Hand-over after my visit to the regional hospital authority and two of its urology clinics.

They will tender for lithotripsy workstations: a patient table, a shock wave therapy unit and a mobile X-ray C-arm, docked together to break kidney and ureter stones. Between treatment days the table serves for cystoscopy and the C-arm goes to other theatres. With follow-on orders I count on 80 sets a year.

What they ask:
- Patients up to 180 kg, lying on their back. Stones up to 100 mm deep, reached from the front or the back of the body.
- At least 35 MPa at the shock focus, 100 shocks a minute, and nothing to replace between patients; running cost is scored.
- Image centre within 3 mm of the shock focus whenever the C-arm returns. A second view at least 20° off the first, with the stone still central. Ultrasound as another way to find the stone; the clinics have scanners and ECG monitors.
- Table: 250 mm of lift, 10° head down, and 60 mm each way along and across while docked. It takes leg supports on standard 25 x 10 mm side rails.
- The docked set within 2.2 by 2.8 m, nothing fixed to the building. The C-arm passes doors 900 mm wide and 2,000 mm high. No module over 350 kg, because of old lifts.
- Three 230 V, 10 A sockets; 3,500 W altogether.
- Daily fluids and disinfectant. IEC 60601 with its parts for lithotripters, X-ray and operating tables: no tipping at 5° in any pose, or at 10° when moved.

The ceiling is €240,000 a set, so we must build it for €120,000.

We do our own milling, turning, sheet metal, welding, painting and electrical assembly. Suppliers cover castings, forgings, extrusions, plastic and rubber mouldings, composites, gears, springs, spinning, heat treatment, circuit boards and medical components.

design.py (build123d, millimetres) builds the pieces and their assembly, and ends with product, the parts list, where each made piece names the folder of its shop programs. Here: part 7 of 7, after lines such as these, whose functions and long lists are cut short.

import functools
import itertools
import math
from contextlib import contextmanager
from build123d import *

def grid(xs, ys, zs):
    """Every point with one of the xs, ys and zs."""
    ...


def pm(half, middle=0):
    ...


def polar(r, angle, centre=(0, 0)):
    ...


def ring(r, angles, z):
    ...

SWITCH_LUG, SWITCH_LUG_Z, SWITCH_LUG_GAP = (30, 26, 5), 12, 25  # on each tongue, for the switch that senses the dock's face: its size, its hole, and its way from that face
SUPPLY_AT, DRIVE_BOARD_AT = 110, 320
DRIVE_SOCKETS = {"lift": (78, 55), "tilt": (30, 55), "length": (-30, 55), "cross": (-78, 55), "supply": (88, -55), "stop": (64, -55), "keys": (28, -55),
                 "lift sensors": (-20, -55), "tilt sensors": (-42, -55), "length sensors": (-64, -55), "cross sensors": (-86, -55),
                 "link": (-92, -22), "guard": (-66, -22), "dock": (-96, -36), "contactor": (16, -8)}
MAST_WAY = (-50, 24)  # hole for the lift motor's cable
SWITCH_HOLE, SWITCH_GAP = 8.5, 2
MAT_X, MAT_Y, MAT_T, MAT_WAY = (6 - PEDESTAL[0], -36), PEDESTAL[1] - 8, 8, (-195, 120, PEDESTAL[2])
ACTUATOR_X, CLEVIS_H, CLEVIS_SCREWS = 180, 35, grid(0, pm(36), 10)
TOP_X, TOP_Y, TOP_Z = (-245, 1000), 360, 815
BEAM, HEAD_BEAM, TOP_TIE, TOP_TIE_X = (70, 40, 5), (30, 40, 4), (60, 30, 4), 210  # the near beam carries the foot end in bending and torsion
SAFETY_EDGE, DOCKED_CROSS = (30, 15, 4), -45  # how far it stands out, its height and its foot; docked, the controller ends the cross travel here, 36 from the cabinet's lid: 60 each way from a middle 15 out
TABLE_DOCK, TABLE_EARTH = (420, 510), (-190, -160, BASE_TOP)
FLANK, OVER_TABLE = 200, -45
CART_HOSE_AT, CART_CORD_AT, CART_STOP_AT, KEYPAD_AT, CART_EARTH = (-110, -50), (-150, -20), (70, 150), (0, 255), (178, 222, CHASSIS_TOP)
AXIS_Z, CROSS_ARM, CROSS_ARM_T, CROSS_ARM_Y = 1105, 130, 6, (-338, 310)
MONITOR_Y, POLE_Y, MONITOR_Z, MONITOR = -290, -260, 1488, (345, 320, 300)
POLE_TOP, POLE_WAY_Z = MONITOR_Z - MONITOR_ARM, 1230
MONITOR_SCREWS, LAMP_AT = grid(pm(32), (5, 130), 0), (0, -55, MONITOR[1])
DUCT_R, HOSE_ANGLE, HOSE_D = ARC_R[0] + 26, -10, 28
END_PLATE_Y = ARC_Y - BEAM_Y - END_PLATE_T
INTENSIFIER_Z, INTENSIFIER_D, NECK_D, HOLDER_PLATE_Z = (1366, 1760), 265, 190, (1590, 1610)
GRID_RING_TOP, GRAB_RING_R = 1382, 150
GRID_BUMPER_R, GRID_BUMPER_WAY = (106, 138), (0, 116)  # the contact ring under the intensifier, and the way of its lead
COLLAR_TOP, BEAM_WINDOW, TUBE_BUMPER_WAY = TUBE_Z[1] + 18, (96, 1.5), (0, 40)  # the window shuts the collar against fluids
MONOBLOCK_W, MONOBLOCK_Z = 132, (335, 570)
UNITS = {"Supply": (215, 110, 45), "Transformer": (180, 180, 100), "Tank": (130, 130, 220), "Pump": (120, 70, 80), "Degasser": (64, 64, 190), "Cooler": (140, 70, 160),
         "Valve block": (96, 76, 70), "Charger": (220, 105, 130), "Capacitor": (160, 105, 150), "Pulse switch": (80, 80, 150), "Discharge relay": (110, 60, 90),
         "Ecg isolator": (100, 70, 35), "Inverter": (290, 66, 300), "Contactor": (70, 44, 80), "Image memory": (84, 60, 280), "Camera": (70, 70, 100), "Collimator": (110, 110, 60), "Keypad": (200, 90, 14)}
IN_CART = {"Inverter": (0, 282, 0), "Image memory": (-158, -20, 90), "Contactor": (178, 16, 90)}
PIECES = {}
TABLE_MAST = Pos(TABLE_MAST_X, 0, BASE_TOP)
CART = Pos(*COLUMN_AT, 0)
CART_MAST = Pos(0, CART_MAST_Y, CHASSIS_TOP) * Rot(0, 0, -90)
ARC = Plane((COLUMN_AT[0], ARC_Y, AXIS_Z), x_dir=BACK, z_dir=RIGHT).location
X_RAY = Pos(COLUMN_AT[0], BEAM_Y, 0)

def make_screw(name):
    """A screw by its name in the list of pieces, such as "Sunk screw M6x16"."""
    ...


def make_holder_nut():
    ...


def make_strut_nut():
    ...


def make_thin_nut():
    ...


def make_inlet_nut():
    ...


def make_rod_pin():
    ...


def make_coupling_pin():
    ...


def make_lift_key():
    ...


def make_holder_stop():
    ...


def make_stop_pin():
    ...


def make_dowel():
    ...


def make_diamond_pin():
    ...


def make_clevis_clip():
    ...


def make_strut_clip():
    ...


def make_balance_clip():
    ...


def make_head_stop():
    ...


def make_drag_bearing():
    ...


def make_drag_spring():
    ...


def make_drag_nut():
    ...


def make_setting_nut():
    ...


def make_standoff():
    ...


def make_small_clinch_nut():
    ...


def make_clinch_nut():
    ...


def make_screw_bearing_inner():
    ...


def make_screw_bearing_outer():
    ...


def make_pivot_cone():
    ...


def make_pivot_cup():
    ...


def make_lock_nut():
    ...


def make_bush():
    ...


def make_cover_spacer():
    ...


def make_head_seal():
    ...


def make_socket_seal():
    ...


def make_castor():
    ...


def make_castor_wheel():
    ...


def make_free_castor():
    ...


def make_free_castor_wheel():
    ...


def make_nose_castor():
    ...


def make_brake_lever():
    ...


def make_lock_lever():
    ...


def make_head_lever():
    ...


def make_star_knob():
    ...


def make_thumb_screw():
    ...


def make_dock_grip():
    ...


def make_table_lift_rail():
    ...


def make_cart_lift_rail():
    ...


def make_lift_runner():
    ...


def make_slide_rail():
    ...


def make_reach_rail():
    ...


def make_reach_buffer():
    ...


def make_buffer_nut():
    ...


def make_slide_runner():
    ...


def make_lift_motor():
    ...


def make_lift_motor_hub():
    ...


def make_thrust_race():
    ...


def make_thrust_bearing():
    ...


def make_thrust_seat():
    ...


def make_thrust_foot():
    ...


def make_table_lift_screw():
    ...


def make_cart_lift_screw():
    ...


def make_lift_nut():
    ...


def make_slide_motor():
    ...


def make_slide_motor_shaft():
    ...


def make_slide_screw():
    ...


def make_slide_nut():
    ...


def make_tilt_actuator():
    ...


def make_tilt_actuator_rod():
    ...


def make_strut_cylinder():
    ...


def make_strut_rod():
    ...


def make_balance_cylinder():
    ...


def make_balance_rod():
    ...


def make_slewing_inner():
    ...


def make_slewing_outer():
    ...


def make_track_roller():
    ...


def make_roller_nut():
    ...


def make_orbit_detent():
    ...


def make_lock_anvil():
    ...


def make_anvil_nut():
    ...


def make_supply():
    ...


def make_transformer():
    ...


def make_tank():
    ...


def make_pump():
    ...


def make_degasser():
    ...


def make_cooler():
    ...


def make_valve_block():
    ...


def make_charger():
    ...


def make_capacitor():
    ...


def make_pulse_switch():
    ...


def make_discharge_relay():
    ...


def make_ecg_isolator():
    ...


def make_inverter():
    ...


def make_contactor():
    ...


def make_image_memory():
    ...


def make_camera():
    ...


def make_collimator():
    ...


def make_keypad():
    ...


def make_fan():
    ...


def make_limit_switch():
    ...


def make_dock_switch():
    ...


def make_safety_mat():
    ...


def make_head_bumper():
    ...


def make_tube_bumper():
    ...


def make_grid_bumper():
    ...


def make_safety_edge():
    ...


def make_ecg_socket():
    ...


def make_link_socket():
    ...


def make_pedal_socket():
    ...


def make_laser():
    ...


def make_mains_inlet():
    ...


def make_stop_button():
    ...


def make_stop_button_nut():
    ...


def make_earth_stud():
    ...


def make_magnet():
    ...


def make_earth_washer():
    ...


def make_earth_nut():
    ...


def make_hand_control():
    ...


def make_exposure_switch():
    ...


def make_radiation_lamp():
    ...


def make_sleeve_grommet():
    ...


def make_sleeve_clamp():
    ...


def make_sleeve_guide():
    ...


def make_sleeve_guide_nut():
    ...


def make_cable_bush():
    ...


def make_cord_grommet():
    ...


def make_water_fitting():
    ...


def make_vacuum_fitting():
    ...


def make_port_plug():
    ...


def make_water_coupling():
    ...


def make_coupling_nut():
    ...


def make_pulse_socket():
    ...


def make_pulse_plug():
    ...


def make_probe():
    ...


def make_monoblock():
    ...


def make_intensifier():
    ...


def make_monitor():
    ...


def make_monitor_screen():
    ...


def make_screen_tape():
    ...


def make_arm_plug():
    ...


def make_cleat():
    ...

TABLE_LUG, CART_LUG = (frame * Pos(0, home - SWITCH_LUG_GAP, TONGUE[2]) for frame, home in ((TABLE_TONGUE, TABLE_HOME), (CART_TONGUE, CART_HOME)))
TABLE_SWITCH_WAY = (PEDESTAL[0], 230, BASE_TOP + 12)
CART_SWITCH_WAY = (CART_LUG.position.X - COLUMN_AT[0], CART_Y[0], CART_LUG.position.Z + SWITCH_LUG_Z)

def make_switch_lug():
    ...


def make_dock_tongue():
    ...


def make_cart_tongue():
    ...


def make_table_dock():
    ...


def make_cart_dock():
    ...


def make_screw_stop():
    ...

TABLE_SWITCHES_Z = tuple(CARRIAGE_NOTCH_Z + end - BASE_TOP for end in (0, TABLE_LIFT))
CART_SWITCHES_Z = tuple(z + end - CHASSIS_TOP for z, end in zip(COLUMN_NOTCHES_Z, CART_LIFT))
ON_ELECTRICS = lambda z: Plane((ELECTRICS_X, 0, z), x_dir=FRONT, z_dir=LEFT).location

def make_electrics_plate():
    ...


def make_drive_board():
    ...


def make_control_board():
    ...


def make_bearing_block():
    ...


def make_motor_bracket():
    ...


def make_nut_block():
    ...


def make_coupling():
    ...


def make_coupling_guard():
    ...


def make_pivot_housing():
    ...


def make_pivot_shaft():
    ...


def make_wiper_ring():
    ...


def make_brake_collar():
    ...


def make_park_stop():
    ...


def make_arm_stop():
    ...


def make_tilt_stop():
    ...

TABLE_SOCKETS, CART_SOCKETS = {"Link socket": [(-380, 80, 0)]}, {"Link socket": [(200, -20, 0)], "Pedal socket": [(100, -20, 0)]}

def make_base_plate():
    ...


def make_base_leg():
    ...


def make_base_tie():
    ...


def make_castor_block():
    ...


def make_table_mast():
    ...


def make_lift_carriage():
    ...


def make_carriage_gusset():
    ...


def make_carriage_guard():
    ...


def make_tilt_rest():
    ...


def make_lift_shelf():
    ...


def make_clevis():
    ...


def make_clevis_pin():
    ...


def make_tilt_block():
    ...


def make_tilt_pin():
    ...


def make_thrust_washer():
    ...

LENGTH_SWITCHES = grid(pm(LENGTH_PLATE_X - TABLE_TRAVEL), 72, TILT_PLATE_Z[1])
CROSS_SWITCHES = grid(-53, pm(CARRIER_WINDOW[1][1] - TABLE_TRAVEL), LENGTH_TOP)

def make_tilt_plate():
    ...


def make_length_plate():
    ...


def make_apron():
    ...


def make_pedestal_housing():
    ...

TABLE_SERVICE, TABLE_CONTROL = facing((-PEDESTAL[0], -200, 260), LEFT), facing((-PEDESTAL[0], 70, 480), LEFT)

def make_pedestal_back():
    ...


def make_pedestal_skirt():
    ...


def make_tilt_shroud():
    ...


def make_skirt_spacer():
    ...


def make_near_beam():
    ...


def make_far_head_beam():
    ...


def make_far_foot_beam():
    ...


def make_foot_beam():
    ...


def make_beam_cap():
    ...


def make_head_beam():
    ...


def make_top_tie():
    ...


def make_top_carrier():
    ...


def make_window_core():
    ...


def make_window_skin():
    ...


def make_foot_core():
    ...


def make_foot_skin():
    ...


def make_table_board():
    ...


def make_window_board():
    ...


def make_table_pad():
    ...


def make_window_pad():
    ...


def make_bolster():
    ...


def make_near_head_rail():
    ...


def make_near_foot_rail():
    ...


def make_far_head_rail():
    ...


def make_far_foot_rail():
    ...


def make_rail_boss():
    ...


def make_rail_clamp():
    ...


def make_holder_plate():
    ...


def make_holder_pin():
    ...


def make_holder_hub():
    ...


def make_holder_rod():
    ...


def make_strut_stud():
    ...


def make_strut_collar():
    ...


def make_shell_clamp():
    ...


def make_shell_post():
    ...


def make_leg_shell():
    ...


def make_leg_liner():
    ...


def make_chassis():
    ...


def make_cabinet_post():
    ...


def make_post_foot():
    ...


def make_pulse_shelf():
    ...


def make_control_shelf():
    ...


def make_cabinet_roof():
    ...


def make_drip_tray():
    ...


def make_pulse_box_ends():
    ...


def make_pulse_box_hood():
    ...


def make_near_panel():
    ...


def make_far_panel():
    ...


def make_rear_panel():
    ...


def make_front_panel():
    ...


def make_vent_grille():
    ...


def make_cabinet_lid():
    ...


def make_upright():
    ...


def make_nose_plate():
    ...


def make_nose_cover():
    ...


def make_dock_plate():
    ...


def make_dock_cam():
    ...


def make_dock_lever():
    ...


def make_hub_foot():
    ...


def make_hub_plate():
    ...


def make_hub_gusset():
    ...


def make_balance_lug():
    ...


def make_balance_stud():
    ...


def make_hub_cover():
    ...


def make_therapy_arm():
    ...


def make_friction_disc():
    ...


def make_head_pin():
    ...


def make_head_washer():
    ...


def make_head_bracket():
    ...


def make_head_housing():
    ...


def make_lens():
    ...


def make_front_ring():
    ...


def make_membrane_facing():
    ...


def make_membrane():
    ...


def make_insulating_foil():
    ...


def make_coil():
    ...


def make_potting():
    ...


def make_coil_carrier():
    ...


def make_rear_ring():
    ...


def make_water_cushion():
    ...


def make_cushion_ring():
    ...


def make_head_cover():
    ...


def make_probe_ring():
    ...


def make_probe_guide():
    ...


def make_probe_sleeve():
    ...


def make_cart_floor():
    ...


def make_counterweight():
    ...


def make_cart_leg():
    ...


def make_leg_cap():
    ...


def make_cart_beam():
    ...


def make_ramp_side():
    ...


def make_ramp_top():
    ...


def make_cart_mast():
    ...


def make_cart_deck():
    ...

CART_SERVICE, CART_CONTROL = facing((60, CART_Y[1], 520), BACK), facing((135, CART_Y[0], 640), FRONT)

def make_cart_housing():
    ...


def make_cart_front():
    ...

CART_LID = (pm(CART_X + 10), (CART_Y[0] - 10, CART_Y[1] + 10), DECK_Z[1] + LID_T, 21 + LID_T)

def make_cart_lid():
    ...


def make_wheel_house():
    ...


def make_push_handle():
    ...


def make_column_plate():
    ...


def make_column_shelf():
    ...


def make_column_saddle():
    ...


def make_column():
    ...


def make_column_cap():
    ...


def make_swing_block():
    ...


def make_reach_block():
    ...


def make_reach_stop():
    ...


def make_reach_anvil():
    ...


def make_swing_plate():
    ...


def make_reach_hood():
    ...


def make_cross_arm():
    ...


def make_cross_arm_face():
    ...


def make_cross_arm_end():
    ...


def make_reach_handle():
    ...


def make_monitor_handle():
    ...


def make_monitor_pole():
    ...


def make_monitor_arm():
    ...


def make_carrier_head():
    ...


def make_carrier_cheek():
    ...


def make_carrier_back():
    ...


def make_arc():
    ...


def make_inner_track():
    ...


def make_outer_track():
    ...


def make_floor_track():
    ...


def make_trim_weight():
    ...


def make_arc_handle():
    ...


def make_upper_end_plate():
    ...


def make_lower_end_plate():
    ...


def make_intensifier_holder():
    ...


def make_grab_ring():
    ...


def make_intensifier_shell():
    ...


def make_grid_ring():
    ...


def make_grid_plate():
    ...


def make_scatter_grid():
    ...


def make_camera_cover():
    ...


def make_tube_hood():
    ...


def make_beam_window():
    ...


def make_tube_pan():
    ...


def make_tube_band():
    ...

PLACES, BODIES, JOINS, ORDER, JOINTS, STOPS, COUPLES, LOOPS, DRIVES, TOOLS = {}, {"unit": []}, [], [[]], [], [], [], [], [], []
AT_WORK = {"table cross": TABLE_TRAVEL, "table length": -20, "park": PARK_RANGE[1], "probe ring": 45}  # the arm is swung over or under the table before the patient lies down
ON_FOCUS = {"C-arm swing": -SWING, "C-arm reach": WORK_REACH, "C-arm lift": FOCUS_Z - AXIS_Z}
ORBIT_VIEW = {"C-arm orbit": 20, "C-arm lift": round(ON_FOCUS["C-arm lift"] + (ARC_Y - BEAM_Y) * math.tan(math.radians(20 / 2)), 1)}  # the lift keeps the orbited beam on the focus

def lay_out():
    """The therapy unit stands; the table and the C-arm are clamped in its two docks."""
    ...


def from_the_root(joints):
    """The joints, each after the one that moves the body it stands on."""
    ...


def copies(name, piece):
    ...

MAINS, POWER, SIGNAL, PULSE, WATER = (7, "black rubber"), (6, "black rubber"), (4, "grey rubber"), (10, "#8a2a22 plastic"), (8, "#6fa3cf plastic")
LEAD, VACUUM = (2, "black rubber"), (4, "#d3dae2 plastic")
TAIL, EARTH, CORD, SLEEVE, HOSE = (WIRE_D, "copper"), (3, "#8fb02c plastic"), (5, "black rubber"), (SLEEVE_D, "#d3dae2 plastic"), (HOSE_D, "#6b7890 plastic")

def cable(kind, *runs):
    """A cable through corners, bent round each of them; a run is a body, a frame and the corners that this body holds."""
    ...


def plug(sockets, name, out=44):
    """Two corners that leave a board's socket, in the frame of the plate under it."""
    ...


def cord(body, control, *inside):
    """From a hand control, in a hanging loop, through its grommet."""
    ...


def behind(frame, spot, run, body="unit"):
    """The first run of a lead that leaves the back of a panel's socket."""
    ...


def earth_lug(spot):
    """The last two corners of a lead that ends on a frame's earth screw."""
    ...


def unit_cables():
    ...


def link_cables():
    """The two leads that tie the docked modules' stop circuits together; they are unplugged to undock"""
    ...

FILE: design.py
def mast_cables(body, mast, switches, motor):
    """What the two lifts have alike: supply to board, and board to motor and limit switches."""
    board = lambda name, out=44: (body, mast * ON_ELECTRICS(DRIVE_BOARD_AT), *plug(DRIVE_SOCKETS, name, out))
    at = lambda *spots: (body, mast, *spots)
    return [
        cable(POWER, board("supply"), at((-124, -98, 200), (-124, -98, SUPPLY_AT + 45))),
        cable(POWER, board("lift"), at((-143, -125, 340), (-143, -125, 150), (-143, MAST_WAY[0], MAST_WAY[1]), (8, *MAST_WAY), (24, MAST_WAY[0], 4), (56, MAST_WAY[0], 4), motor)),
        *(cable(SIGNAL, board("lift sensors", 36), at((-121, y, 210), (x, y, 210), (x, 0, z), (-20, 0, z))) for x, y, z in zip((-48, -60), pm(4), switches)),
        cable(SIGNAL, board("lift sensors", 48), at((-133, 26, MAST_WAY[1]), (-60, -10, MAST_WAY[1]), (-30, MAST_WAY[0] + 7, MAST_WAY[1] + 4), (8, MAST_WAY[0] + 7, MAST_WAY[1] + 4), (24, MAST_WAY[0] + 7, 4), (56, MAST_WAY[0] + 7, 4), motor)),
    ]


DOCK_LEAD = grid(0, [SWITCH_LUG_GAP - SWITCH_GAP - back for back in (75, 58)], SWITCH_LUG_Z)


def table_cables():
    base, nowhere, (low, high), (near, far) = "table base", Location(), LENGTH_SWITCHES, CROSS_SWITCHES
    board = lambda name, out=44: (base, TABLE_MAST * ON_ELECTRICS(DRIVE_BOARD_AT), *plug(DRIVE_SOCKETS, name, out))
    at = lambda *spots: (base, nowhere, *spots)
    loop = lambda y, z, top: (at((-189, y, z), (-120, y, z), (-120, y, 215)), ("lift", nowhere, (140, y, 380), (140, y, top)))
    return [
        *mast_cables(base, TABLE_MAST, TABLE_SWITCHES_Z, (75, -30, MAST_WAY[1])),
        cable(MAINS, at((-203, -186, 260), (-203, -150, 260), (-184, -125, 260), (-184, -98, 260))),
        cable(EARTH, at((-196, -200, 278), (-184, -200, 278), (-190, -175, 310), (-207, -150, 300), (-209, -150, 263))),
        cable(EARTH, at((-209, -150, 257), (-205, -155, 240), *earth_lug(TABLE_EARTH))),
        cable(SIGNAL, board("stop", 52), at((-197, -200, 560), (-197, -200, 599))),
        cord(base, TABLE_CONTROL, at((-194, 150, 400), (-200, -28, 400)), (*board("keys")[:2], *plug(DRIVE_SOCKETS, "keys", 50)[::-1])),
        cable(SIGNAL, board("link", 50), at((-190, 150, 440), (-185, 180, 400)), (base, TABLE_SERVICE * Pos(TABLE_SOCKETS["Link socket"][0]), (0, 0, -33), (0, 0, -14))),
        cable(SIGNAL, board("guard", 50), at((*MAT_WAY[:2], 540), MAT_WAY)),
        cable(SIGNAL, board("guard", 40), *loop(250, 468, 600), ("length", nowhere, (140, 250, 708), (-225, 250, 708)), ("top", nowhere, (-225, TOP_Y - 15, 740), (-225, TOP_Y - 15, TOP_Z - BEAM[1] - SAFETY_EDGE[2]))),
        cable(SIGNAL, board("dock", 56), at((-200, 215, 454), (-200, 215, TABLE_SWITCH_WAY[2]), (-150, *TABLE_SWITCH_WAY[1:]), (TABLE_DOCK[0], *TABLE_SWITCH_WAY[1:]), (TABLE_DOCK[0], 320, TABLE_SWITCH_WAY[2])),
              (base, TABLE_LUG, *DOCK_LEAD)),
        cable(POWER, board("tilt"), at((-189, -30, 630)), *loop(228, 630, 470), ("actuator", nowhere, (140, 130, 470), (ACTUATOR_X, 78, 470))),
        cable(SIGNAL, board("tilt sensors", 38), *loop(240, 435, 450), ("actuator", nowhere, (140, 130, 450), (ACTUATOR_X, 78, 450))),
        cable(POWER, board("length"), at((-189, 30, 585)), *loop(-214, 585, 600), ("tilt", nowhere, (140, -212, 699))),
        cable(POWER, board("cross"), at((-189, 78, 645)), *loop(-240, 645, 600), ("length", nowhere, (140, -248, 708), (-191, -248, 708), (-191, -248, 761), (-191, -210, 761))),
        cable(SIGNAL, board("length sensors", 30), at((-178, 64, 365)), *loop(-226, 365, 520), ("tilt", nowhere, (110, -150, 540), (*high[:2], 640), (*high[:2], 685))),
        cable(SIGNAL, ("tilt", nowhere, (high[0] - 3, high[1], 689), (low[0] + 3, low[1], 689))),
        cable(SIGNAL, ("tilt", nowhere, (high[0], high[1] - 4, 689), (120, -100, 692), (120, -212, 688), (222, -212, 688), (222, -212, 704))),
        cable(SIGNAL, ("length", nowhere, (near[0], near[1] - 4, 737), (near[0], -254, 737), (-183, -254, 737), (-183, -254, 766), (-183, -210, 766))),
        cable(SIGNAL, board("cross sensors", 52), at((-197, 86, 385)), *loop(-250, 385, 600), ("length", nowhere, (140, -255, 704), (near[0], -235, 690), (*near[:2], 690), (*near[:2], 725))),
        cable(SIGNAL, ("length", nowhere, (near[0], near[1] + 4, 737), (20, -150, 738), (20, 150, 738), (far[0], far[1] - 4, 737))),
    ]


def cart_cables():
    mast = CART * CART_MAST
    board = lambda name, out=44: ("cart", mast * ON_ELECTRICS(DRIVE_BOARD_AT), *plug(DRIVE_SOCKETS, name, out))
    at = lambda *spots: ("cart", CART, *spots)
    duct = lambda end: ("arc", ARC, (*polar(DUCT_R, HOSE_ANGLE), -20), *ring(DUCT_R, range(HOSE_ANGLE + end // 18, end, end // 9), 0))
    hose, memory = (*CART_HOSE_AT, 680), IN_CART["Image memory"][1] + 34
    inverter = lambda y, z: ((137, y, z), (137, y, 431))
    socket = lambda name, run: behind(CART * CART_SERVICE, CART_SOCKETS[name][0], run, "cart")
    return [
        *mast_cables("cart", mast, CART_SWITCHES_Z, (113, *MAST_WAY)),
        cable(HOSE, at(hose, (*CART_HOSE_AT, 890), (-4, -182, 890), (65, -165, 500), (65, -165, 335), (-90, -250, 335)), ("carrier", CART, (-115, -240, 1010)),
              ("arc", ARC, (*polar(DUCT_R, HOSE_ANGLE), -140), (*polar(DUCT_R, HOSE_ANGLE), -20))),
        cable(MAINS, at((60, 308, 510), (60, 275, 510), (187, 262, 505), (187, 43, 470), (187, 43, 211))),
        cable(MAINS, at((169, 43, 211), (169, 43, 440), (172, 235, 475), *inverter(272, 475))),
        cable(SIGNAL, board("contactor", 56), at((178, 241, 455), (178, 43, 400), (178, 43, 211))),
        cable(MAINS, at((50, 308, 530), (50, 262, 530), (-175, 240, 480), (-175, 224, 262), (-98, 224, 262))),
        cable(EARTH, at((70, 308, 535), (70, 292, 535), (110, 292, 520), (110, 318, 520))),
        cable(EARTH, at((113, 320, 520), (182, 305, 520), (185, 250, 300), *earth_lug(CART_EARTH))),
        cable(MAINS, at((70, 308, 510), (70, 285, 560), (-170, 250, 570), (-166.5, memory, 570), (-166.5, memory, 411))),
        cable(SIGNAL, board("stop", 50), at((-64, 235, 700), (70, 150, 700), (*CART_STOP_AT, 745))),
        cable(SIGNAL, board("keys", 38), at((-28, 223, 680), (*KEYPAD_AT, 720), (*KEYPAD_AT, CART_LID[2]))),
        cord("cart", CART * CART_CONTROL, at((50, -90, 620), (188, -88, 620), (188, 240, 690), *inverter(304, 660))),
        cable(SIGNAL, socket("Pedal socket", 46), at((100, 284, 470), *inverter(284, 470))),
        cable(SIGNAL, at((10, KEYPAD_AT[1], CART_LID[2]), (10, KEYPAD_AT[1], 640), *inverter(260, 560))),
        cable(SIGNAL, at(*inverter(265, 545)[::-1], (-176, 232, 545), (-176, 60, 545), (-150, memory, 480), (-150, memory, 411))),
        cable(SIGNAL, socket("Link socket", 60), at((90, 238, 490)), (*board("link")[:2], *plug(DRIVE_SOCKETS, "link", 53)[::-1])),
        cable(SIGNAL, board("guard", 46), at((68, 231, 520), (-172, 226, 620), (-172, 20, 620), (-103, -43, 620), (-103, -43, hose[2]))),
        cable(SIGNAL, board("dock", 40), at((96, 225, 640), (-190, 225, 640), (-190, -84, 640), (CART_SWITCH_WAY[0], -84, 260), (CART_SWITCH_WAY[0], -84, CART_SWITCH_WAY[2])), ("cart", CART_LUG, DOCK_LEAD[1])),
        cable(PULSE, at((137, 295, 431), (137, 295, 600), (-183, 270, 600), (-183, 20, 600), (*CART_HOSE_AT, 600), hose)),
        cable(POWER, at((-105, 224, 230), (-183, 224, 230), (-183, 70, 460), (-175, memory, 460), (-175, memory, 411))),
        cable(POWER, at((-158, memory, 411), (-158, memory, 520), (-118, -45, 560), (-118, -45, hose[2]))),
        cable(CORD, at((-142, memory, 411), (-142, memory, 500), (*CART_CORD_AT, 540), (*CART_CORD_AT, 820), (-190, -130, 830), (-205, -150, 420), (-170, -215, 420)),
              ("cross arm", CART, (-110, POLE_Y, POLE_WAY_Z), (0, POLE_Y, POLE_WAY_Z), (0, POLE_Y, MONITOR_Z))),
        cable(PULSE, duct(-90), ("arc", X_RAY, (0, END_PLATE_Y + 30, AXIS_Z - DUCT_R), (0, END_PLATE_Y, AXIS_Z - DUCT_R))),
        cable(SIGNAL, ("arc", X_RAY, (30, 110, MONOBLOCK_Z[1]), (30, 110, 595), (22, 50, 595))),
        cable(LEAD, ("arc", X_RAY, (*TUBE_BUMPER_WAY, COLLAR_TOP + BEAM_WINDOW[1]), (*TUBE_BUMPER_WAY, 640), (-30, 110, 636), (-30, 110, MONOBLOCK_Z[1]))),
        cable(LEAD, ("arc", X_RAY, (*GRID_BUMPER_WAY, INTENSIFIER_Z[0]), (*GRID_BUMPER_WAY, GRID_RING_TOP))),
        *[cable(LEAD, ("cross arm", CART * Pos(x, MONITOR_Y, MONITOR_Z), (0, LAMP_AT[1] + 12, MONITOR[1] + 4), (0, -28, MONITOR[1] + 4), (0, -20, 306), (0, 203, 258), (0, 203, 235), (0, 195, 235)))
          for x in pm(1.5)],
        cable(POWER, duct(90), ("arc", X_RAY, (0, END_PLATE_Y + 30, AXIS_Z + DUCT_R), (0, UNITS["Camera"][0] / 2, AXIS_Z + DUCT_R))),
    ]


if __name__ == "__main__":
    lay_out()
    assembly = Compound(children=[
        *copies("Chassis", make_chassis()),  # Chassis
        *copies("Upright", make_upright()),  # Upright
        *copies("Nose plate", make_nose_plate()),  # Nose plate
        *copies("Cleat", make_cleat()),  # Cleat
        *copies("Cord grommet", make_cord_grommet()),  # Cord grommet
        *copies("Castor", make_castor()),  # Castor
        *copies("Castor wheel", make_castor_wheel()),  # Castor wheel
        *copies("Table dock", make_table_dock()),  # Table dock

        *copies("Screw M6x45", make_screw("Screw M6x45")),  # Screw M6x45
        *copies("Earth washer", make_earth_washer()),  # Earth washer
        *copies("Screw M6x12", make_screw("Screw M6x12")),  # Screw M6x12
        *copies("Drip tray", make_drip_tray()),  # Drip tray
        *copies("Transformer", make_transformer()),  # Transformer
        *copies("Screw M5x12", make_screw("Screw M5x12")),  # Screw M5x12
        *copies("Tank", make_tank()),  # Tank
        *copies("Screw M5x16", make_screw("Screw M5x16")),  # Screw M5x16
        *copies("Pump", make_pump()),  # Pump
        *copies("Degasser", make_degasser()),  # Degasser
        *copies("Cooler", make_cooler()),  # Cooler
        *copies("Valve block", make_valve_block()),  # Valve block
        *copies("Pivot housing", make_pivot_housing()),  # Pivot housing
        *copies("Pivot cup", make_pivot_cup()),  # Pivot cup
        *copies("Pivot cone", make_pivot_cone()),  # Pivot cone
        *copies("Wiper ring", make_wiper_ring()),  # Wiper ring
        *copies("Pivot shaft", make_pivot_shaft()),  # Pivot shaft
        *copies("Lock nut", make_lock_nut()),  # Lock nut
        *copies("Brake collar", make_brake_collar()),  # Brake collar
        *copies("Screw M6x30", make_screw("Screw M6x30")),  # Screw M6x30
        *copies("Sunk screw M6x30", make_screw("Sunk screw M6x30")),  # Sunk screw M6x30
        *copies("Park stop", make_park_stop()),  # Park stop
        *copies("Sunk screw M5x16", make_screw("Sunk screw M5x16")),  # Sunk screw M5x16
        *copies("Cable bush", make_cable_bush()),  # Cable bush
        *copies("Screw M8x30", make_screw("Screw M8x30")),  # Screw M8x30
        *copies("Dowel", make_dowel()),  # Dowel
        *copies("Diamond pin", make_diamond_pin()),  # Diamond pin
        *copies("Hub foot", make_hub_foot()),  # Hub foot
        *copies("Hub plate", make_hub_plate()),  # Hub plate
        *copies("Hub gusset", make_hub_gusset()),  # Hub gusset
        *copies("Balance lug", make_balance_lug()),  # Balance lug
        *copies("Screw M10x30", make_screw("Screw M10x30")),  # Screw M10x30
        *copies("Arm stop", make_arm_stop()),  # Arm stop
        *copies("Balance stud", make_balance_stud()),  # Balance stud
        *copies("Balance cylinder", make_balance_cylinder()),  # Balance cylinder
        *copies("Balance rod", make_balance_rod()),  # Balance rod
        *copies("Balance clip", make_balance_clip()),  # Balance clip
        *copies("Hub cover", make_hub_cover()),  # Hub cover
        *copies("Button screw M4x12", make_screw("Button screw M4x12")),  # Button screw M4x12
        *copies("Brake lever", make_brake_lever()),  # Brake lever
        *copies("Cabinet post", make_cabinet_post()),  # Cabinet post
        *copies("Post foot", make_post_foot()),  # Post foot
        *copies("Pulse shelf", make_pulse_shelf()),  # Pulse shelf
        *copies("Clinch nut", make_clinch_nut()),  # Clinch nut
        *copies("Control shelf", make_control_shelf()),  # Control shelf
        *copies("Cabinet roof", make_cabinet_roof()),  # Cabinet roof
        *copies("Pulse box ends", make_pulse_box_ends()),  # Pulse box ends
        *copies("Charger", make_charger()),  # Charger
        *copies("Screw M5x10", make_screw("Screw M5x10")),  # Screw M5x10
        *copies("Capacitor", make_capacitor()),  # Capacitor
        *copies("Pulse switch", make_pulse_switch()),  # Pulse switch
        *copies("Discharge relay", make_discharge_relay()),  # Discharge relay
        *copies("Pulse box hood", make_pulse_box_hood()),  # Pulse box hood
        *copies("Screw M5x8", make_screw("Screw M5x8")),  # Screw M5x8
        *copies("Supply", make_supply()),  # Supply
        *copies("Ecg isolator", make_ecg_isolator()),  # Ecg isolator
        *copies("Standoff", make_standoff()),  # Standoff
        *copies("Control board", make_control_board()),  # Control board
        *copies("Cabinet lid", make_cabinet_lid()),  # Cabinet lid
        *copies("Button screw M5x10", make_screw("Button screw M5x10")),  # Button screw M5x10
        *copies("Keypad", make_keypad()),  # Keypad
        *copies("Sleeve guide", make_sleeve_guide()),  # Sleeve guide
        *copies("Sleeve guide nut", make_sleeve_guide_nut()),  # Sleeve guide nut
        *copies("Therapy arm", make_therapy_arm()),  # Therapy arm
        *copies("Bush", make_bush()),  # Bush
        *copies("Friction disc", make_friction_disc()),  # Friction disc
        *copies("Laser", make_laser()),  # Laser
        *copies("Head housing", make_head_housing()),  # Head housing
        *copies("Port plug", make_port_plug()),  # Port plug
        *copies("Lens", make_lens()),  # Lens
        *copies("Front ring", make_front_ring()),  # Front ring
        *copies("Head seal", make_head_seal()),  # Head seal
        *copies("Membrane", make_membrane()),  # Membrane
        *copies("Membrane facing", make_membrane_facing()),  # Membrane facing
        *copies("Coil carrier", make_coil_carrier()),  # Coil carrier
        *copies("Coil", make_coil()),  # Coil
        *copies("Pulse socket", make_pulse_socket()),  # Pulse socket
        *copies("Potting", make_potting()),  # Potting
        *copies("Insulating foil", make_insulating_foil()),  # Insulating foil
        *copies("Socket seal", make_socket_seal()),  # Socket seal
        *copies("Rear ring", make_rear_ring()),  # Rear ring
        *copies("Vacuum fitting", make_vacuum_fitting()),  # Vacuum fitting
        *copies("Screw M6x55", make_screw("Screw M6x55")),  # Screw M6x55
        *copies("Screw M4x6", make_screw("Screw M4x6")),  # Screw M4x6
        *copies("Pulse plug", make_pulse_plug()),  # Pulse plug
        *copies("Sleeve clamp", make_sleeve_clamp()),  # Sleeve clamp
        *copies("Screw M5x50", make_screw("Screw M5x50")),  # Screw M5x50
        *copies("Probe ring", make_probe_ring()),  # Probe ring
        *copies("Stop pin", make_stop_pin()),  # Stop pin
        *copies("Probe guide", make_probe_guide()),  # Probe guide
        *copies("Screw M5x25", make_screw("Screw M5x25")),  # Screw M5x25
        *copies("Probe sleeve", make_probe_sleeve()),  # Probe sleeve
        *copies("Probe", make_probe()),  # Probe
        *copies("Set screw M4x4", make_screw("Set screw M4x4")),  # Set screw M4x4
        *copies("Thumb screw", make_thumb_screw()),  # Thumb screw
        *copies("Water cushion", make_water_cushion()),  # Water cushion
        *copies("Cushion ring", make_cushion_ring()),  # Cushion ring
        *copies("Sunk screw M4x20", make_screw("Sunk screw M4x20")),  # Sunk screw M4x20
        *copies("Head bumper", make_head_bumper()),  # Head bumper
        *copies("Water fitting", make_water_fitting()),  # Water fitting
        *copies("Head bracket", make_head_bracket()),  # Head bracket
        *copies("Screw M6x25", make_screw("Screw M6x25")),  # Screw M6x25
        *copies("Head cover", make_head_cover()),  # Head cover
        *copies("Cover spacer", make_cover_spacer()),  # Cover spacer
        *copies("Sleeve grommet", make_sleeve_grommet()),  # Sleeve grommet
        *copies("Button screw M4x20", make_screw("Button screw M4x20")),  # Button screw M4x20
        *copies("Head pin", make_head_pin()),  # Head pin
        *copies("Head stop", make_head_stop()),  # Head stop
        *copies("Drag bearing", make_drag_bearing()),  # Drag bearing
        *copies("Drag spring", make_drag_spring()),  # Drag spring
        *copies("Drag nut", make_drag_nut()),  # Drag nut
        *copies("Head washer", make_head_washer()),  # Head washer
        *copies("Head lever", make_head_lever()),  # Head lever
        *copies("Screw M10x50", make_screw("Screw M10x50")),  # Screw M10x50
        *copies("Front panel", make_front_panel()),  # Front panel
        *copies("Rear panel", make_rear_panel()),  # Rear panel
        *copies("Mains inlet", make_mains_inlet()),  # Mains inlet
        *copies("Screw M3x8", make_screw("Screw M3x8")),  # Screw M3x8
        *copies("Inlet nut", make_inlet_nut()),  # Inlet nut
        *copies("Earth stud", make_earth_stud()),  # Earth stud
        *copies("Earth nut", make_earth_nut()),  # Earth nut
        *copies("Stop button", make_stop_button()),  # Stop button
        *copies("Stop button nut", make_stop_button_nut()),  # Stop button nut
        *copies("Ecg socket", make_ecg_socket()),  # Ecg socket
        *copies("Thin nut", make_thin_nut()),  # Thin nut
        *copies("Link socket", make_link_socket()),  # Link socket
        *copies("Near panel", make_near_panel()),  # Near panel
        *copies("Vent grille", make_vent_grille()),  # Vent grille
        *copies("Small clinch nut", make_small_clinch_nut()),  # Small clinch nut
        *copies("Button screw M4x6", make_screw("Button screw M4x6")),  # Button screw M4x6
        *copies("Fan", make_fan()),  # Fan
        *copies("Far panel", make_far_panel()),  # Far panel
        *copies("Water coupling", make_water_coupling()),  # Water coupling
        *copies("Coupling nut", make_coupling_nut()),  # Coupling nut
        *copies("Nose cover", make_nose_cover()),  # Nose cover
        *copies("Dock plate", make_dock_plate()),  # Dock plate
        *copies("Sunk screw M10x30", make_screw("Sunk screw M10x30")),  # Sunk screw M10x30
        *copies("Cart dock", make_cart_dock()),  # Cart dock
        *copies("Screw M8x45", make_screw("Screw M8x45")),  # Screw M8x45
        *copies("Hand control", make_hand_control()),  # Hand control
        *copies("Magnet", make_magnet()),  # Magnet
        *copies("Base plate", make_base_plate()),  # Base plate
        *copies("Base leg", make_base_leg()),  # Base leg
        *copies("Base tie", make_base_tie()),  # Base tie
        *copies("Castor block", make_castor_block()),  # Castor block
        *copies("Dock tongue", make_dock_tongue()),  # Dock tongue
        *copies("Switch lug", make_switch_lug()),  # Switch lug
        *copies("Table mast", make_table_mast()),  # Table mast
        *copies("Dock switch", make_dock_switch()),  # Dock switch
        *copies("Table lift rail", make_table_lift_rail()),  # Table lift rail
        *copies("Lift runner", make_lift_runner()),  # Lift runner
        *copies("Screw M6x16", make_screw("Screw M6x16")),  # Screw M6x16
        *copies("Limit switch", make_limit_switch()),  # Limit switch
        *copies("Electrics plate", make_electrics_plate()),  # Electrics plate
        *copies("Drive board", make_drive_board()),  # Drive board
        *copies("Screw M4x16", make_screw("Screw M4x16")),  # Screw M4x16
        *copies("Thrust seat", make_thrust_seat()),  # Thrust seat
        *copies("Thrust race", make_thrust_race()),  # Thrust race
        *copies("Thrust bearing", make_thrust_bearing()),  # Thrust bearing
        *copies("Thrust foot", make_thrust_foot()),  # Thrust foot
        *copies("Lift motor", make_lift_motor()),  # Lift motor
        *copies("Lift motor hub", make_lift_motor_hub()),  # Lift motor hub
        *copies("Screw M8x40", make_screw("Screw M8x40")),  # Screw M8x40
        *copies("Lift carriage", make_lift_carriage()),  # Lift carriage
        *copies("Lift shelf", make_lift_shelf()),  # Lift shelf
        *copies("Carriage gusset", make_carriage_gusset()),  # Carriage gusset
        *copies("Tilt rest", make_tilt_rest()),  # Tilt rest
        *copies("Lift nut", make_lift_nut()),  # Lift nut
        *copies("Table lift screw", make_table_lift_screw()),  # Table lift screw
        *copies("Lift key", make_lift_key()),  # Lift key
        *copies("Screw stop", make_screw_stop()),  # Screw stop
        *copies("Clevis", make_clevis()),  # Clevis
        *copies("Screw M8x20", make_screw("Screw M8x20")),  # Screw M8x20
        *copies("Screw M6x14", make_screw("Screw M6x14")),  # Screw M6x14
        *copies("Carriage guard", make_carriage_guard()),  # Carriage guard
        *copies("Sunk screw M6x25", make_screw("Sunk screw M6x25")),  # Sunk screw M6x25
        *copies("Tilt actuator", make_tilt_actuator()),  # Tilt actuator
        *copies("Tilt actuator rod", make_tilt_actuator_rod()),  # Tilt actuator rod
        *copies("Clevis pin", make_clevis_pin()),  # Clevis pin
        *copies("Clevis clip", make_clevis_clip()),  # Clevis clip
        *copies("Tilt plate", make_tilt_plate()),  # Tilt plate
        *copies("Tilt block", make_tilt_block()),  # Tilt block
        *copies("Thrust washer", make_thrust_washer()),  # Thrust washer
        *copies("Tilt pin", make_tilt_pin()),  # Tilt pin
        *copies("Pedestal housing", make_pedestal_housing()),  # Pedestal housing
        *copies("Pedestal back", make_pedestal_back()),  # Pedestal back
        *copies("Button screw M5x12", make_screw("Button screw M5x12")),  # Button screw M5x12
        *copies("Safety mat", make_safety_mat()),  # Safety mat
        *copies("Pedestal skirt", make_pedestal_skirt()),  # Pedestal skirt
        *copies("Skirt spacer", make_skirt_spacer()),  # Skirt spacer
        *copies("Screw M6x70", make_screw("Screw M6x70")),  # Screw M6x70
        *copies("Tilt shroud", make_tilt_shroud()),  # Tilt shroud
        *copies("Slide rail", make_slide_rail()),  # Slide rail
        *copies("Slide runner", make_slide_runner()),  # Slide runner
        *copies("Bearing block", make_bearing_block()),  # Bearing block
        *copies("Screw bearing outer", make_screw_bearing_outer()),  # Screw bearing outer
        *copies("Screw bearing inner", make_screw_bearing_inner()),  # Screw bearing inner
        *copies("Nut block", make_nut_block()),  # Nut block
        *copies("Slide nut", make_slide_nut()),  # Slide nut
        *copies("Slide screw", make_slide_screw()),  # Slide screw
        *copies("Coupling", make_coupling()),  # Coupling
        *copies("Coupling pin", make_coupling_pin()),  # Coupling pin
        *copies("Coupling guard", make_coupling_guard()),  # Coupling guard
        *copies("Motor bracket", make_motor_bracket()),  # Motor bracket
        *copies("Slide motor", make_slide_motor()),  # Slide motor
        *copies("Slide motor shaft", make_slide_motor_shaft()),  # Slide motor shaft
        *copies("Screw M5x22", make_screw("Screw M5x22")),  # Screw M5x22
        *copies("Set screw M5x10", make_screw("Set screw M5x10")),  # Set screw M5x10
        *copies("Length plate", make_length_plate()),  # Length plate
        *copies("Apron", make_apron()),  # Apron
        *copies("Top carrier", make_top_carrier()),  # Top carrier
        *copies("Near beam", make_near_beam()),  # Near beam
        *copies("Far head beam", make_far_head_beam()),  # Far head beam
        *copies("Far foot beam", make_far_foot_beam()),  # Far foot beam
        *copies("Head beam", make_head_beam()),  # Head beam
        *copies("Foot beam", make_foot_beam()),  # Foot beam
        *copies("Top tie", make_top_tie()),  # Top tie
        *copies("Rail boss", make_rail_boss()),  # Rail boss
        *copies("Beam cap", make_beam_cap()),  # Beam cap
        *copies("Sunk screw M5x14", make_screw("Sunk screw M5x14")),  # Sunk screw M5x14
        *copies("Table board", make_table_board()),  # Table board
        *copies("Foot core", make_foot_core()),  # Foot core
        *copies("Foot skin", make_foot_skin()),  # Foot skin
        *copies("Near head rail", make_near_head_rail()),  # Near head rail
        *copies("Sunk screw M8x22", make_screw("Sunk screw M8x22")),  # Sunk screw M8x22
        *copies("Near foot rail", make_near_foot_rail()),  # Near foot rail
        *copies("Far head rail", make_far_head_rail()),  # Far head rail
        *copies("Far foot rail", make_far_foot_rail()),  # Far foot rail
        *copies("Safety edge", make_safety_edge()),  # Safety edge
        *copies("Table pad", make_table_pad()),  # Table pad
        *copies("Bolster", make_bolster()),  # Bolster
        *copies("Window board", make_window_board()),  # Window board
        *copies("Window core", make_window_core()),  # Window core
        *copies("Window skin", make_window_skin()),  # Window skin
        *copies("Window pad", make_window_pad()),  # Window pad
        *copies("Rail clamp", make_rail_clamp()),  # Rail clamp
        *copies("Star knob", make_star_knob()),  # Star knob
        *copies("Holder plate", make_holder_plate()),  # Holder plate
        *copies("Holder stop", make_holder_stop()),  # Holder stop
        *copies("Strut stud", make_strut_stud()),  # Strut stud
        *copies("Strut nut", make_strut_nut()),  # Strut nut
        *copies("Screw M8x25", make_screw("Screw M8x25")),  # Screw M8x25
        *copies("Holder hub", make_holder_hub()),  # Holder hub
        *copies("Holder rod", make_holder_rod()),  # Holder rod
        *copies("Strut collar", make_strut_collar()),  # Strut collar
        *copies("Rod pin", make_rod_pin()),  # Rod pin
        *copies("Strut cylinder", make_strut_cylinder()),  # Strut cylinder
        *copies("Strut rod", make_strut_rod()),  # Strut rod
        *copies("Holder pin", make_holder_pin()),  # Holder pin
        *copies("Holder nut", make_holder_nut()),  # Holder nut
        *copies("Strut clip", make_strut_clip()),  # Strut clip
        *copies("Shell clamp", make_shell_clamp()),  # Shell clamp
        *copies("Shell post", make_shell_post()),  # Shell post
        *copies("Leg shell", make_leg_shell()),  # Leg shell
        *copies("Leg liner", make_leg_liner()),  # Leg liner
        *copies("Lock lever", make_lock_lever()),  # Lock lever
        *copies("Cart floor", make_cart_floor()),  # Cart floor
        *copies("Cart leg", make_cart_leg()),  # Cart leg
        *copies("Leg cap", make_leg_cap()),  # Leg cap
        *copies("Cart beam", make_cart_beam()),  # Cart beam
        *copies("Ramp side", make_ramp_side()),  # Ramp side
        *copies("Ramp top", make_ramp_top()),  # Ramp top
        *copies("Cart tongue", make_cart_tongue()),  # Cart tongue
        *copies("Cart mast", make_cart_mast()),  # Cart mast
        *copies("Counterweight", make_counterweight()),  # Counterweight
        *copies("Screw M10x90", make_screw("Screw M10x90")),  # Screw M10x90
        *copies("Free castor", make_free_castor()),  # Free castor
        *copies("Free castor wheel", make_free_castor_wheel()),  # Free castor wheel
        *copies("Nose castor", make_nose_castor()),  # Nose castor
        *copies("Cart lift rail", make_cart_lift_rail()),  # Cart lift rail
        *copies("Column plate", make_column_plate()),  # Column plate
        *copies("Column shelf", make_column_shelf()),  # Column shelf
        *copies("Column saddle", make_column_saddle()),  # Column saddle
        *copies("Cart lift screw", make_cart_lift_screw()),  # Cart lift screw
        *copies("Column", make_column()),  # Column
        *copies("Screw M6x20", make_screw("Screw M6x20")),  # Screw M6x20
        *copies("Inverter", make_inverter()),  # Inverter
        *copies("Image memory", make_image_memory()),  # Image memory
        *copies("Contactor", make_contactor()),  # Contactor
        *copies("Cart front", make_cart_front()),  # Cart front
        *copies("Cart housing", make_cart_housing()),  # Cart housing
        *copies("Pedal socket", make_pedal_socket()),  # Pedal socket
        *copies("Cart deck", make_cart_deck()),  # Cart deck
        *copies("Cart lid", make_cart_lid()),  # Cart lid
        *copies("Push handle", make_push_handle()),  # Push handle
        *copies("Button screw M5x22", make_screw("Button screw M5x22")),  # Button screw M5x22
        *copies("Wheel house", make_wheel_house()),  # Wheel house
        *copies("Exposure switch", make_exposure_switch()),  # Exposure switch
        *copies("Column cap", make_column_cap()),  # Column cap
        *copies("Set screw M6x30", make_screw("Set screw M6x30")),  # Set screw M6x30
        *copies("Setting nut", make_setting_nut()),  # Setting nut
        *copies("Slewing inner", make_slewing_inner()),  # Slewing inner
        *copies("Slewing outer", make_slewing_outer()),  # Slewing outer
        *copies("Cross arm", make_cross_arm()),  # Cross arm
        *copies("Cross arm face", make_cross_arm_face()),  # Cross arm face
        *copies("Cross arm end", make_cross_arm_end()),  # Cross arm end
        *copies("Reach handle", make_reach_handle()),  # Reach handle
        *copies("Monitor pole", make_monitor_pole()),  # Monitor pole
        *copies("Monitor arm", make_monitor_arm()),  # Monitor arm
        *copies("Monitor handle", make_monitor_handle()),  # Monitor handle
        *copies("Reach stop", make_reach_stop()),  # Reach stop
        *copies("Reach buffer", make_reach_buffer()),  # Reach buffer
        *copies("Buffer nut", make_buffer_nut()),  # Buffer nut
        *copies("Reach rail", make_reach_rail()),  # Reach rail
        *copies("Swing plate", make_swing_plate()),  # Swing plate
        *copies("Swing block", make_swing_block()),  # Swing block
        *copies("Reach block", make_reach_block()),  # Reach block
        *copies("Reach anvil", make_reach_anvil()),  # Reach anvil
        *copies("Reach hood", make_reach_hood()),  # Reach hood
        *copies("Tilt stop", make_tilt_stop()),  # Tilt stop
        *copies("Monitor", make_monitor()),  # Monitor
        *copies("Screen tape", make_screen_tape()),  # Screen tape
        *copies("Monitor screen", make_monitor_screen()),  # Monitor screen
        *copies("Radiation lamp", make_radiation_lamp()),  # Radiation lamp
        *copies("Arm plug", make_arm_plug()),  # Arm plug
        *copies("Carrier head", make_carrier_head()),  # Carrier head
        *copies("Carrier cheek", make_carrier_cheek()),  # Carrier cheek
        *copies("Track roller", make_track_roller()),  # Track roller
        *copies("Roller nut", make_roller_nut()),  # Roller nut
        *copies("Button screw M8x25", make_screw("Button screw M8x25")),  # Button screw M8x25
        *copies("Carrier back", make_carrier_back()),  # Carrier back
        *copies("Arc", make_arc()),  # Arc
        *copies("Trim weight", make_trim_weight()),  # Trim weight
        *copies("Sunk screw M6x20", make_screw("Sunk screw M6x20")),  # Sunk screw M6x20
        *copies("Upper end plate", make_upper_end_plate()),  # Upper end plate
        *copies("Lower end plate", make_lower_end_plate()),  # Lower end plate
        *copies("Arc handle", make_arc_handle()),  # Arc handle
        *copies("Floor track", make_floor_track()),  # Floor track
        *copies("Inner track", make_inner_track()),  # Inner track
        *copies("Outer track", make_outer_track()),  # Outer track
        *copies("Screw M6x10", make_screw("Screw M6x10")),  # Screw M6x10
        *copies("Orbit detent", make_orbit_detent()),  # Orbit detent
        *copies("Lock anvil", make_lock_anvil()),  # Lock anvil
        *copies("Anvil nut", make_anvil_nut()),  # Anvil nut
        *copies("Intensifier holder", make_intensifier_holder()),  # Intensifier holder
        *copies("Grab ring", make_grab_ring()),  # Grab ring
        *copies("Intensifier shell", make_intensifier_shell()),  # Intensifier shell
        *copies("Intensifier", make_intensifier()),  # Intensifier
        *copies("Camera", make_camera()),  # Camera
        *copies("Grid ring", make_grid_ring()),  # Grid ring
        *copies("Grid plate", make_grid_plate()),  # Grid plate
        *copies("Scatter grid", make_scatter_grid()),  # Scatter grid
        *copies("Sunk screw M4x25", make_screw("Sunk screw M4x25")),  # Sunk screw M4x25
        *copies("Grid bumper", make_grid_bumper()),  # Grid bumper
        *copies("Camera cover", make_camera_cover()),  # Camera cover
        *copies("Monoblock", make_monoblock()),  # Monoblock
        *copies("Collimator", make_collimator()),  # Collimator
        *copies("Tube hood", make_tube_hood()),  # Tube hood
        *copies("Beam window", make_beam_window()),  # Beam window
        *copies("Tube bumper", make_tube_bumper()),  # Tube bumper
        *copies("Tube pan", make_tube_pan()),  # Tube pan
        *copies("Tube band", make_tube_band()),  # Tube band
        *copies("Dock cam", make_dock_cam()),  # Dock cam
        *copies("Dock lever", make_dock_lever()),  # Dock lever
        *copies("Dock grip", make_dock_grip()),  # Dock grip
    ])
    product = {
        "name": "Lithotripsy workstation with C-arm",
        "yearly": 80,
        "pieces": {name: PIECES[name] for name in PLACES},
        "bodies": BODIES,
        "joins": JOINS,
        "joints": from_the_root(JOINTS),
        "stops": STOPS,
        "loops": LOOPS,
        "couples": COUPLES,
        "drives": DRIVES,
        "tools": TOOLS,
        "order": ORDER[0],
        # Each module has a 230 V 10 A inlet with filter and breaker, an earth stud, and an earth lead to its frame. Steel covers are earthed through their screws' masked seats;
        #   the head has an earth core in the sleeve, the arc one in the hose, and the monitor one in its cord.
        # Stop circuit: the link leads put one contact of each of the three stop buttons in one 24 V loop, which feeds all three boards' relays. Nothing bridges an empty socket:
        #   with a lead out or a core broken the therapy unit is dead, and so is every docked module. Only away from its dock does a module's dock switch feed its relay, through its own button's second contact.
        #   The leads also carry CLEAR, a 5 V loop through one channel of every bumper, mat and edge, with a pull-down on each board: when it opens, all drives and the shocks stop, and only a move away is then taken.
        #   The other channel goes to the module's own controller, which also halts at a motor's current limit.
        # Therapy unit: inlet > transformer 1000 VA > charger (16 kV, 300 W) and supply (24 V, 20 A) > control board (fuse 3 A, 5 V 0.5 A).
        #   Charger > capacitor (1 uF, 128 J, 2 shocks a second) > thyristor stack > core of the triaxial cable in the sleeve > socket > coil > socket > the cable's inner screen > the stack's return terminal > capacitor; both tails lie in the resin.
        #   Charger and discharge relay each lie across the capacitor's two terminals, and the charger earths the return. The stack's reverse diodes carry the back swing.
        #   The outer screen and the head are earthed, and carry no pulse. The sleeve is clamped in the head, slides in the lid's bush and has its slack in the cabinet.
        #   Water: tank > pump > degasser > cooler > fill valve > head > drain valve > tank, and head > vent valve > degasser. The drain valve throttles to the cushion's pressure;
        #   without current all three are shut, and the cushion keeps its filling. The degasser's pump also draws the vacuum behind the membrane.
        #   Sockets: water (pump, valves, degasser, cooler and their sensors), generator (charger, trigger, discharge relay), lasers, fan, ecg, stop, two links, guard (head bumper),
        #   and keys (hand control, and the keypad, which sets and shows voltage, shock count and cushion pressure).
        #   When the relay drops, triggering and charging end, and the discharge relay closes. The tank is filled and drained at the far panel's two couplings.
        #   The ECG monitor, the ultrasound scanner and the X-ray pedal stand apart and plug in with their own leads
        # Table: inlet > supply (24 V, 20 A) > drive board (fuse 20 A, 5 V 0.5 A) > relay > an H-bridge with a shunt for each of lift (11 A, limit 18), tilt (7 A, limit 9), length and cross (2.5 A, limit 5).
        #   Lift and tilt run alone, and tilt only above 80 of lift; undocked, the tilt's key first raises the table there. Each axis has a socket for two limit switches and its encoder, or the tilt's potentiometer; the screws lock themselves.
        #   Guard: the mat on the pedestal's lid and the edge on the far beam, in series. While the dock switch senses the dock, the cross travel ends at DOCKED_CROSS.
        # C-arm: inlet > contactor > inverter (2.2 kW, held to 2 kW; the keypad locks the lift's keys while it exposes) > hose > monoblock and collimator. The board's relay holds the contactor, so any stop button ends the radiation.
        #   The inverter's controller takes kV and mA from the keypad, and exposes while hand switch or pedal is held; it triggers the image memory and lights the lamp through the monitor's cord.
        #   Inlet > supply (24 V, 20 A) > the same drive board (lift 11 A, keypad, stop, link, dock, guard: the bumpers of tube and intensifier, through the hose; three bridges are spare) and image memory > hose > camera and intensifier.
        #   One cord takes mains, video and the lamp's cores from the memory's terminals to the monitor.
        "cables": [*unit_cables(), *table_cables(), *cart_cables(), *link_cables()],
        "show": [
            {"move": {"table lift": 170, "near leg": -15, "far leg": -15}, "seconds": 0.8},
            {"move": {"table tilt": 10}, "seconds": 0.5},
            {"move": {"table tilt": 0, "table lift": 80}, "seconds": 0.5},
            {"move": {"table lift": 0, **AT_WORK}, "seconds": 1.2},
            {"move": {"head angle": FLANK}, "seconds": 0.9},
            {"move": {"therapy arm": OVER_TABLE}, "seconds": 0.6},
            {"move": {**ON_FOCUS, "probe slide": 60, "table lift": 50, "table cross": 60, "table length": 20}, "seconds": 1},
            {"move": {"C-arm tilt": 25}, "seconds": 0.7},
            {"move": {"C-arm tilt": 0, **ORBIT_VIEW}, "seconds": 0.8},
        ],
        "carries": [{"on": ["Table board-1"], "newtons": 1800}],
        "spec": {"grams": 820000, "volts": 230, "watts": 3500},
    }
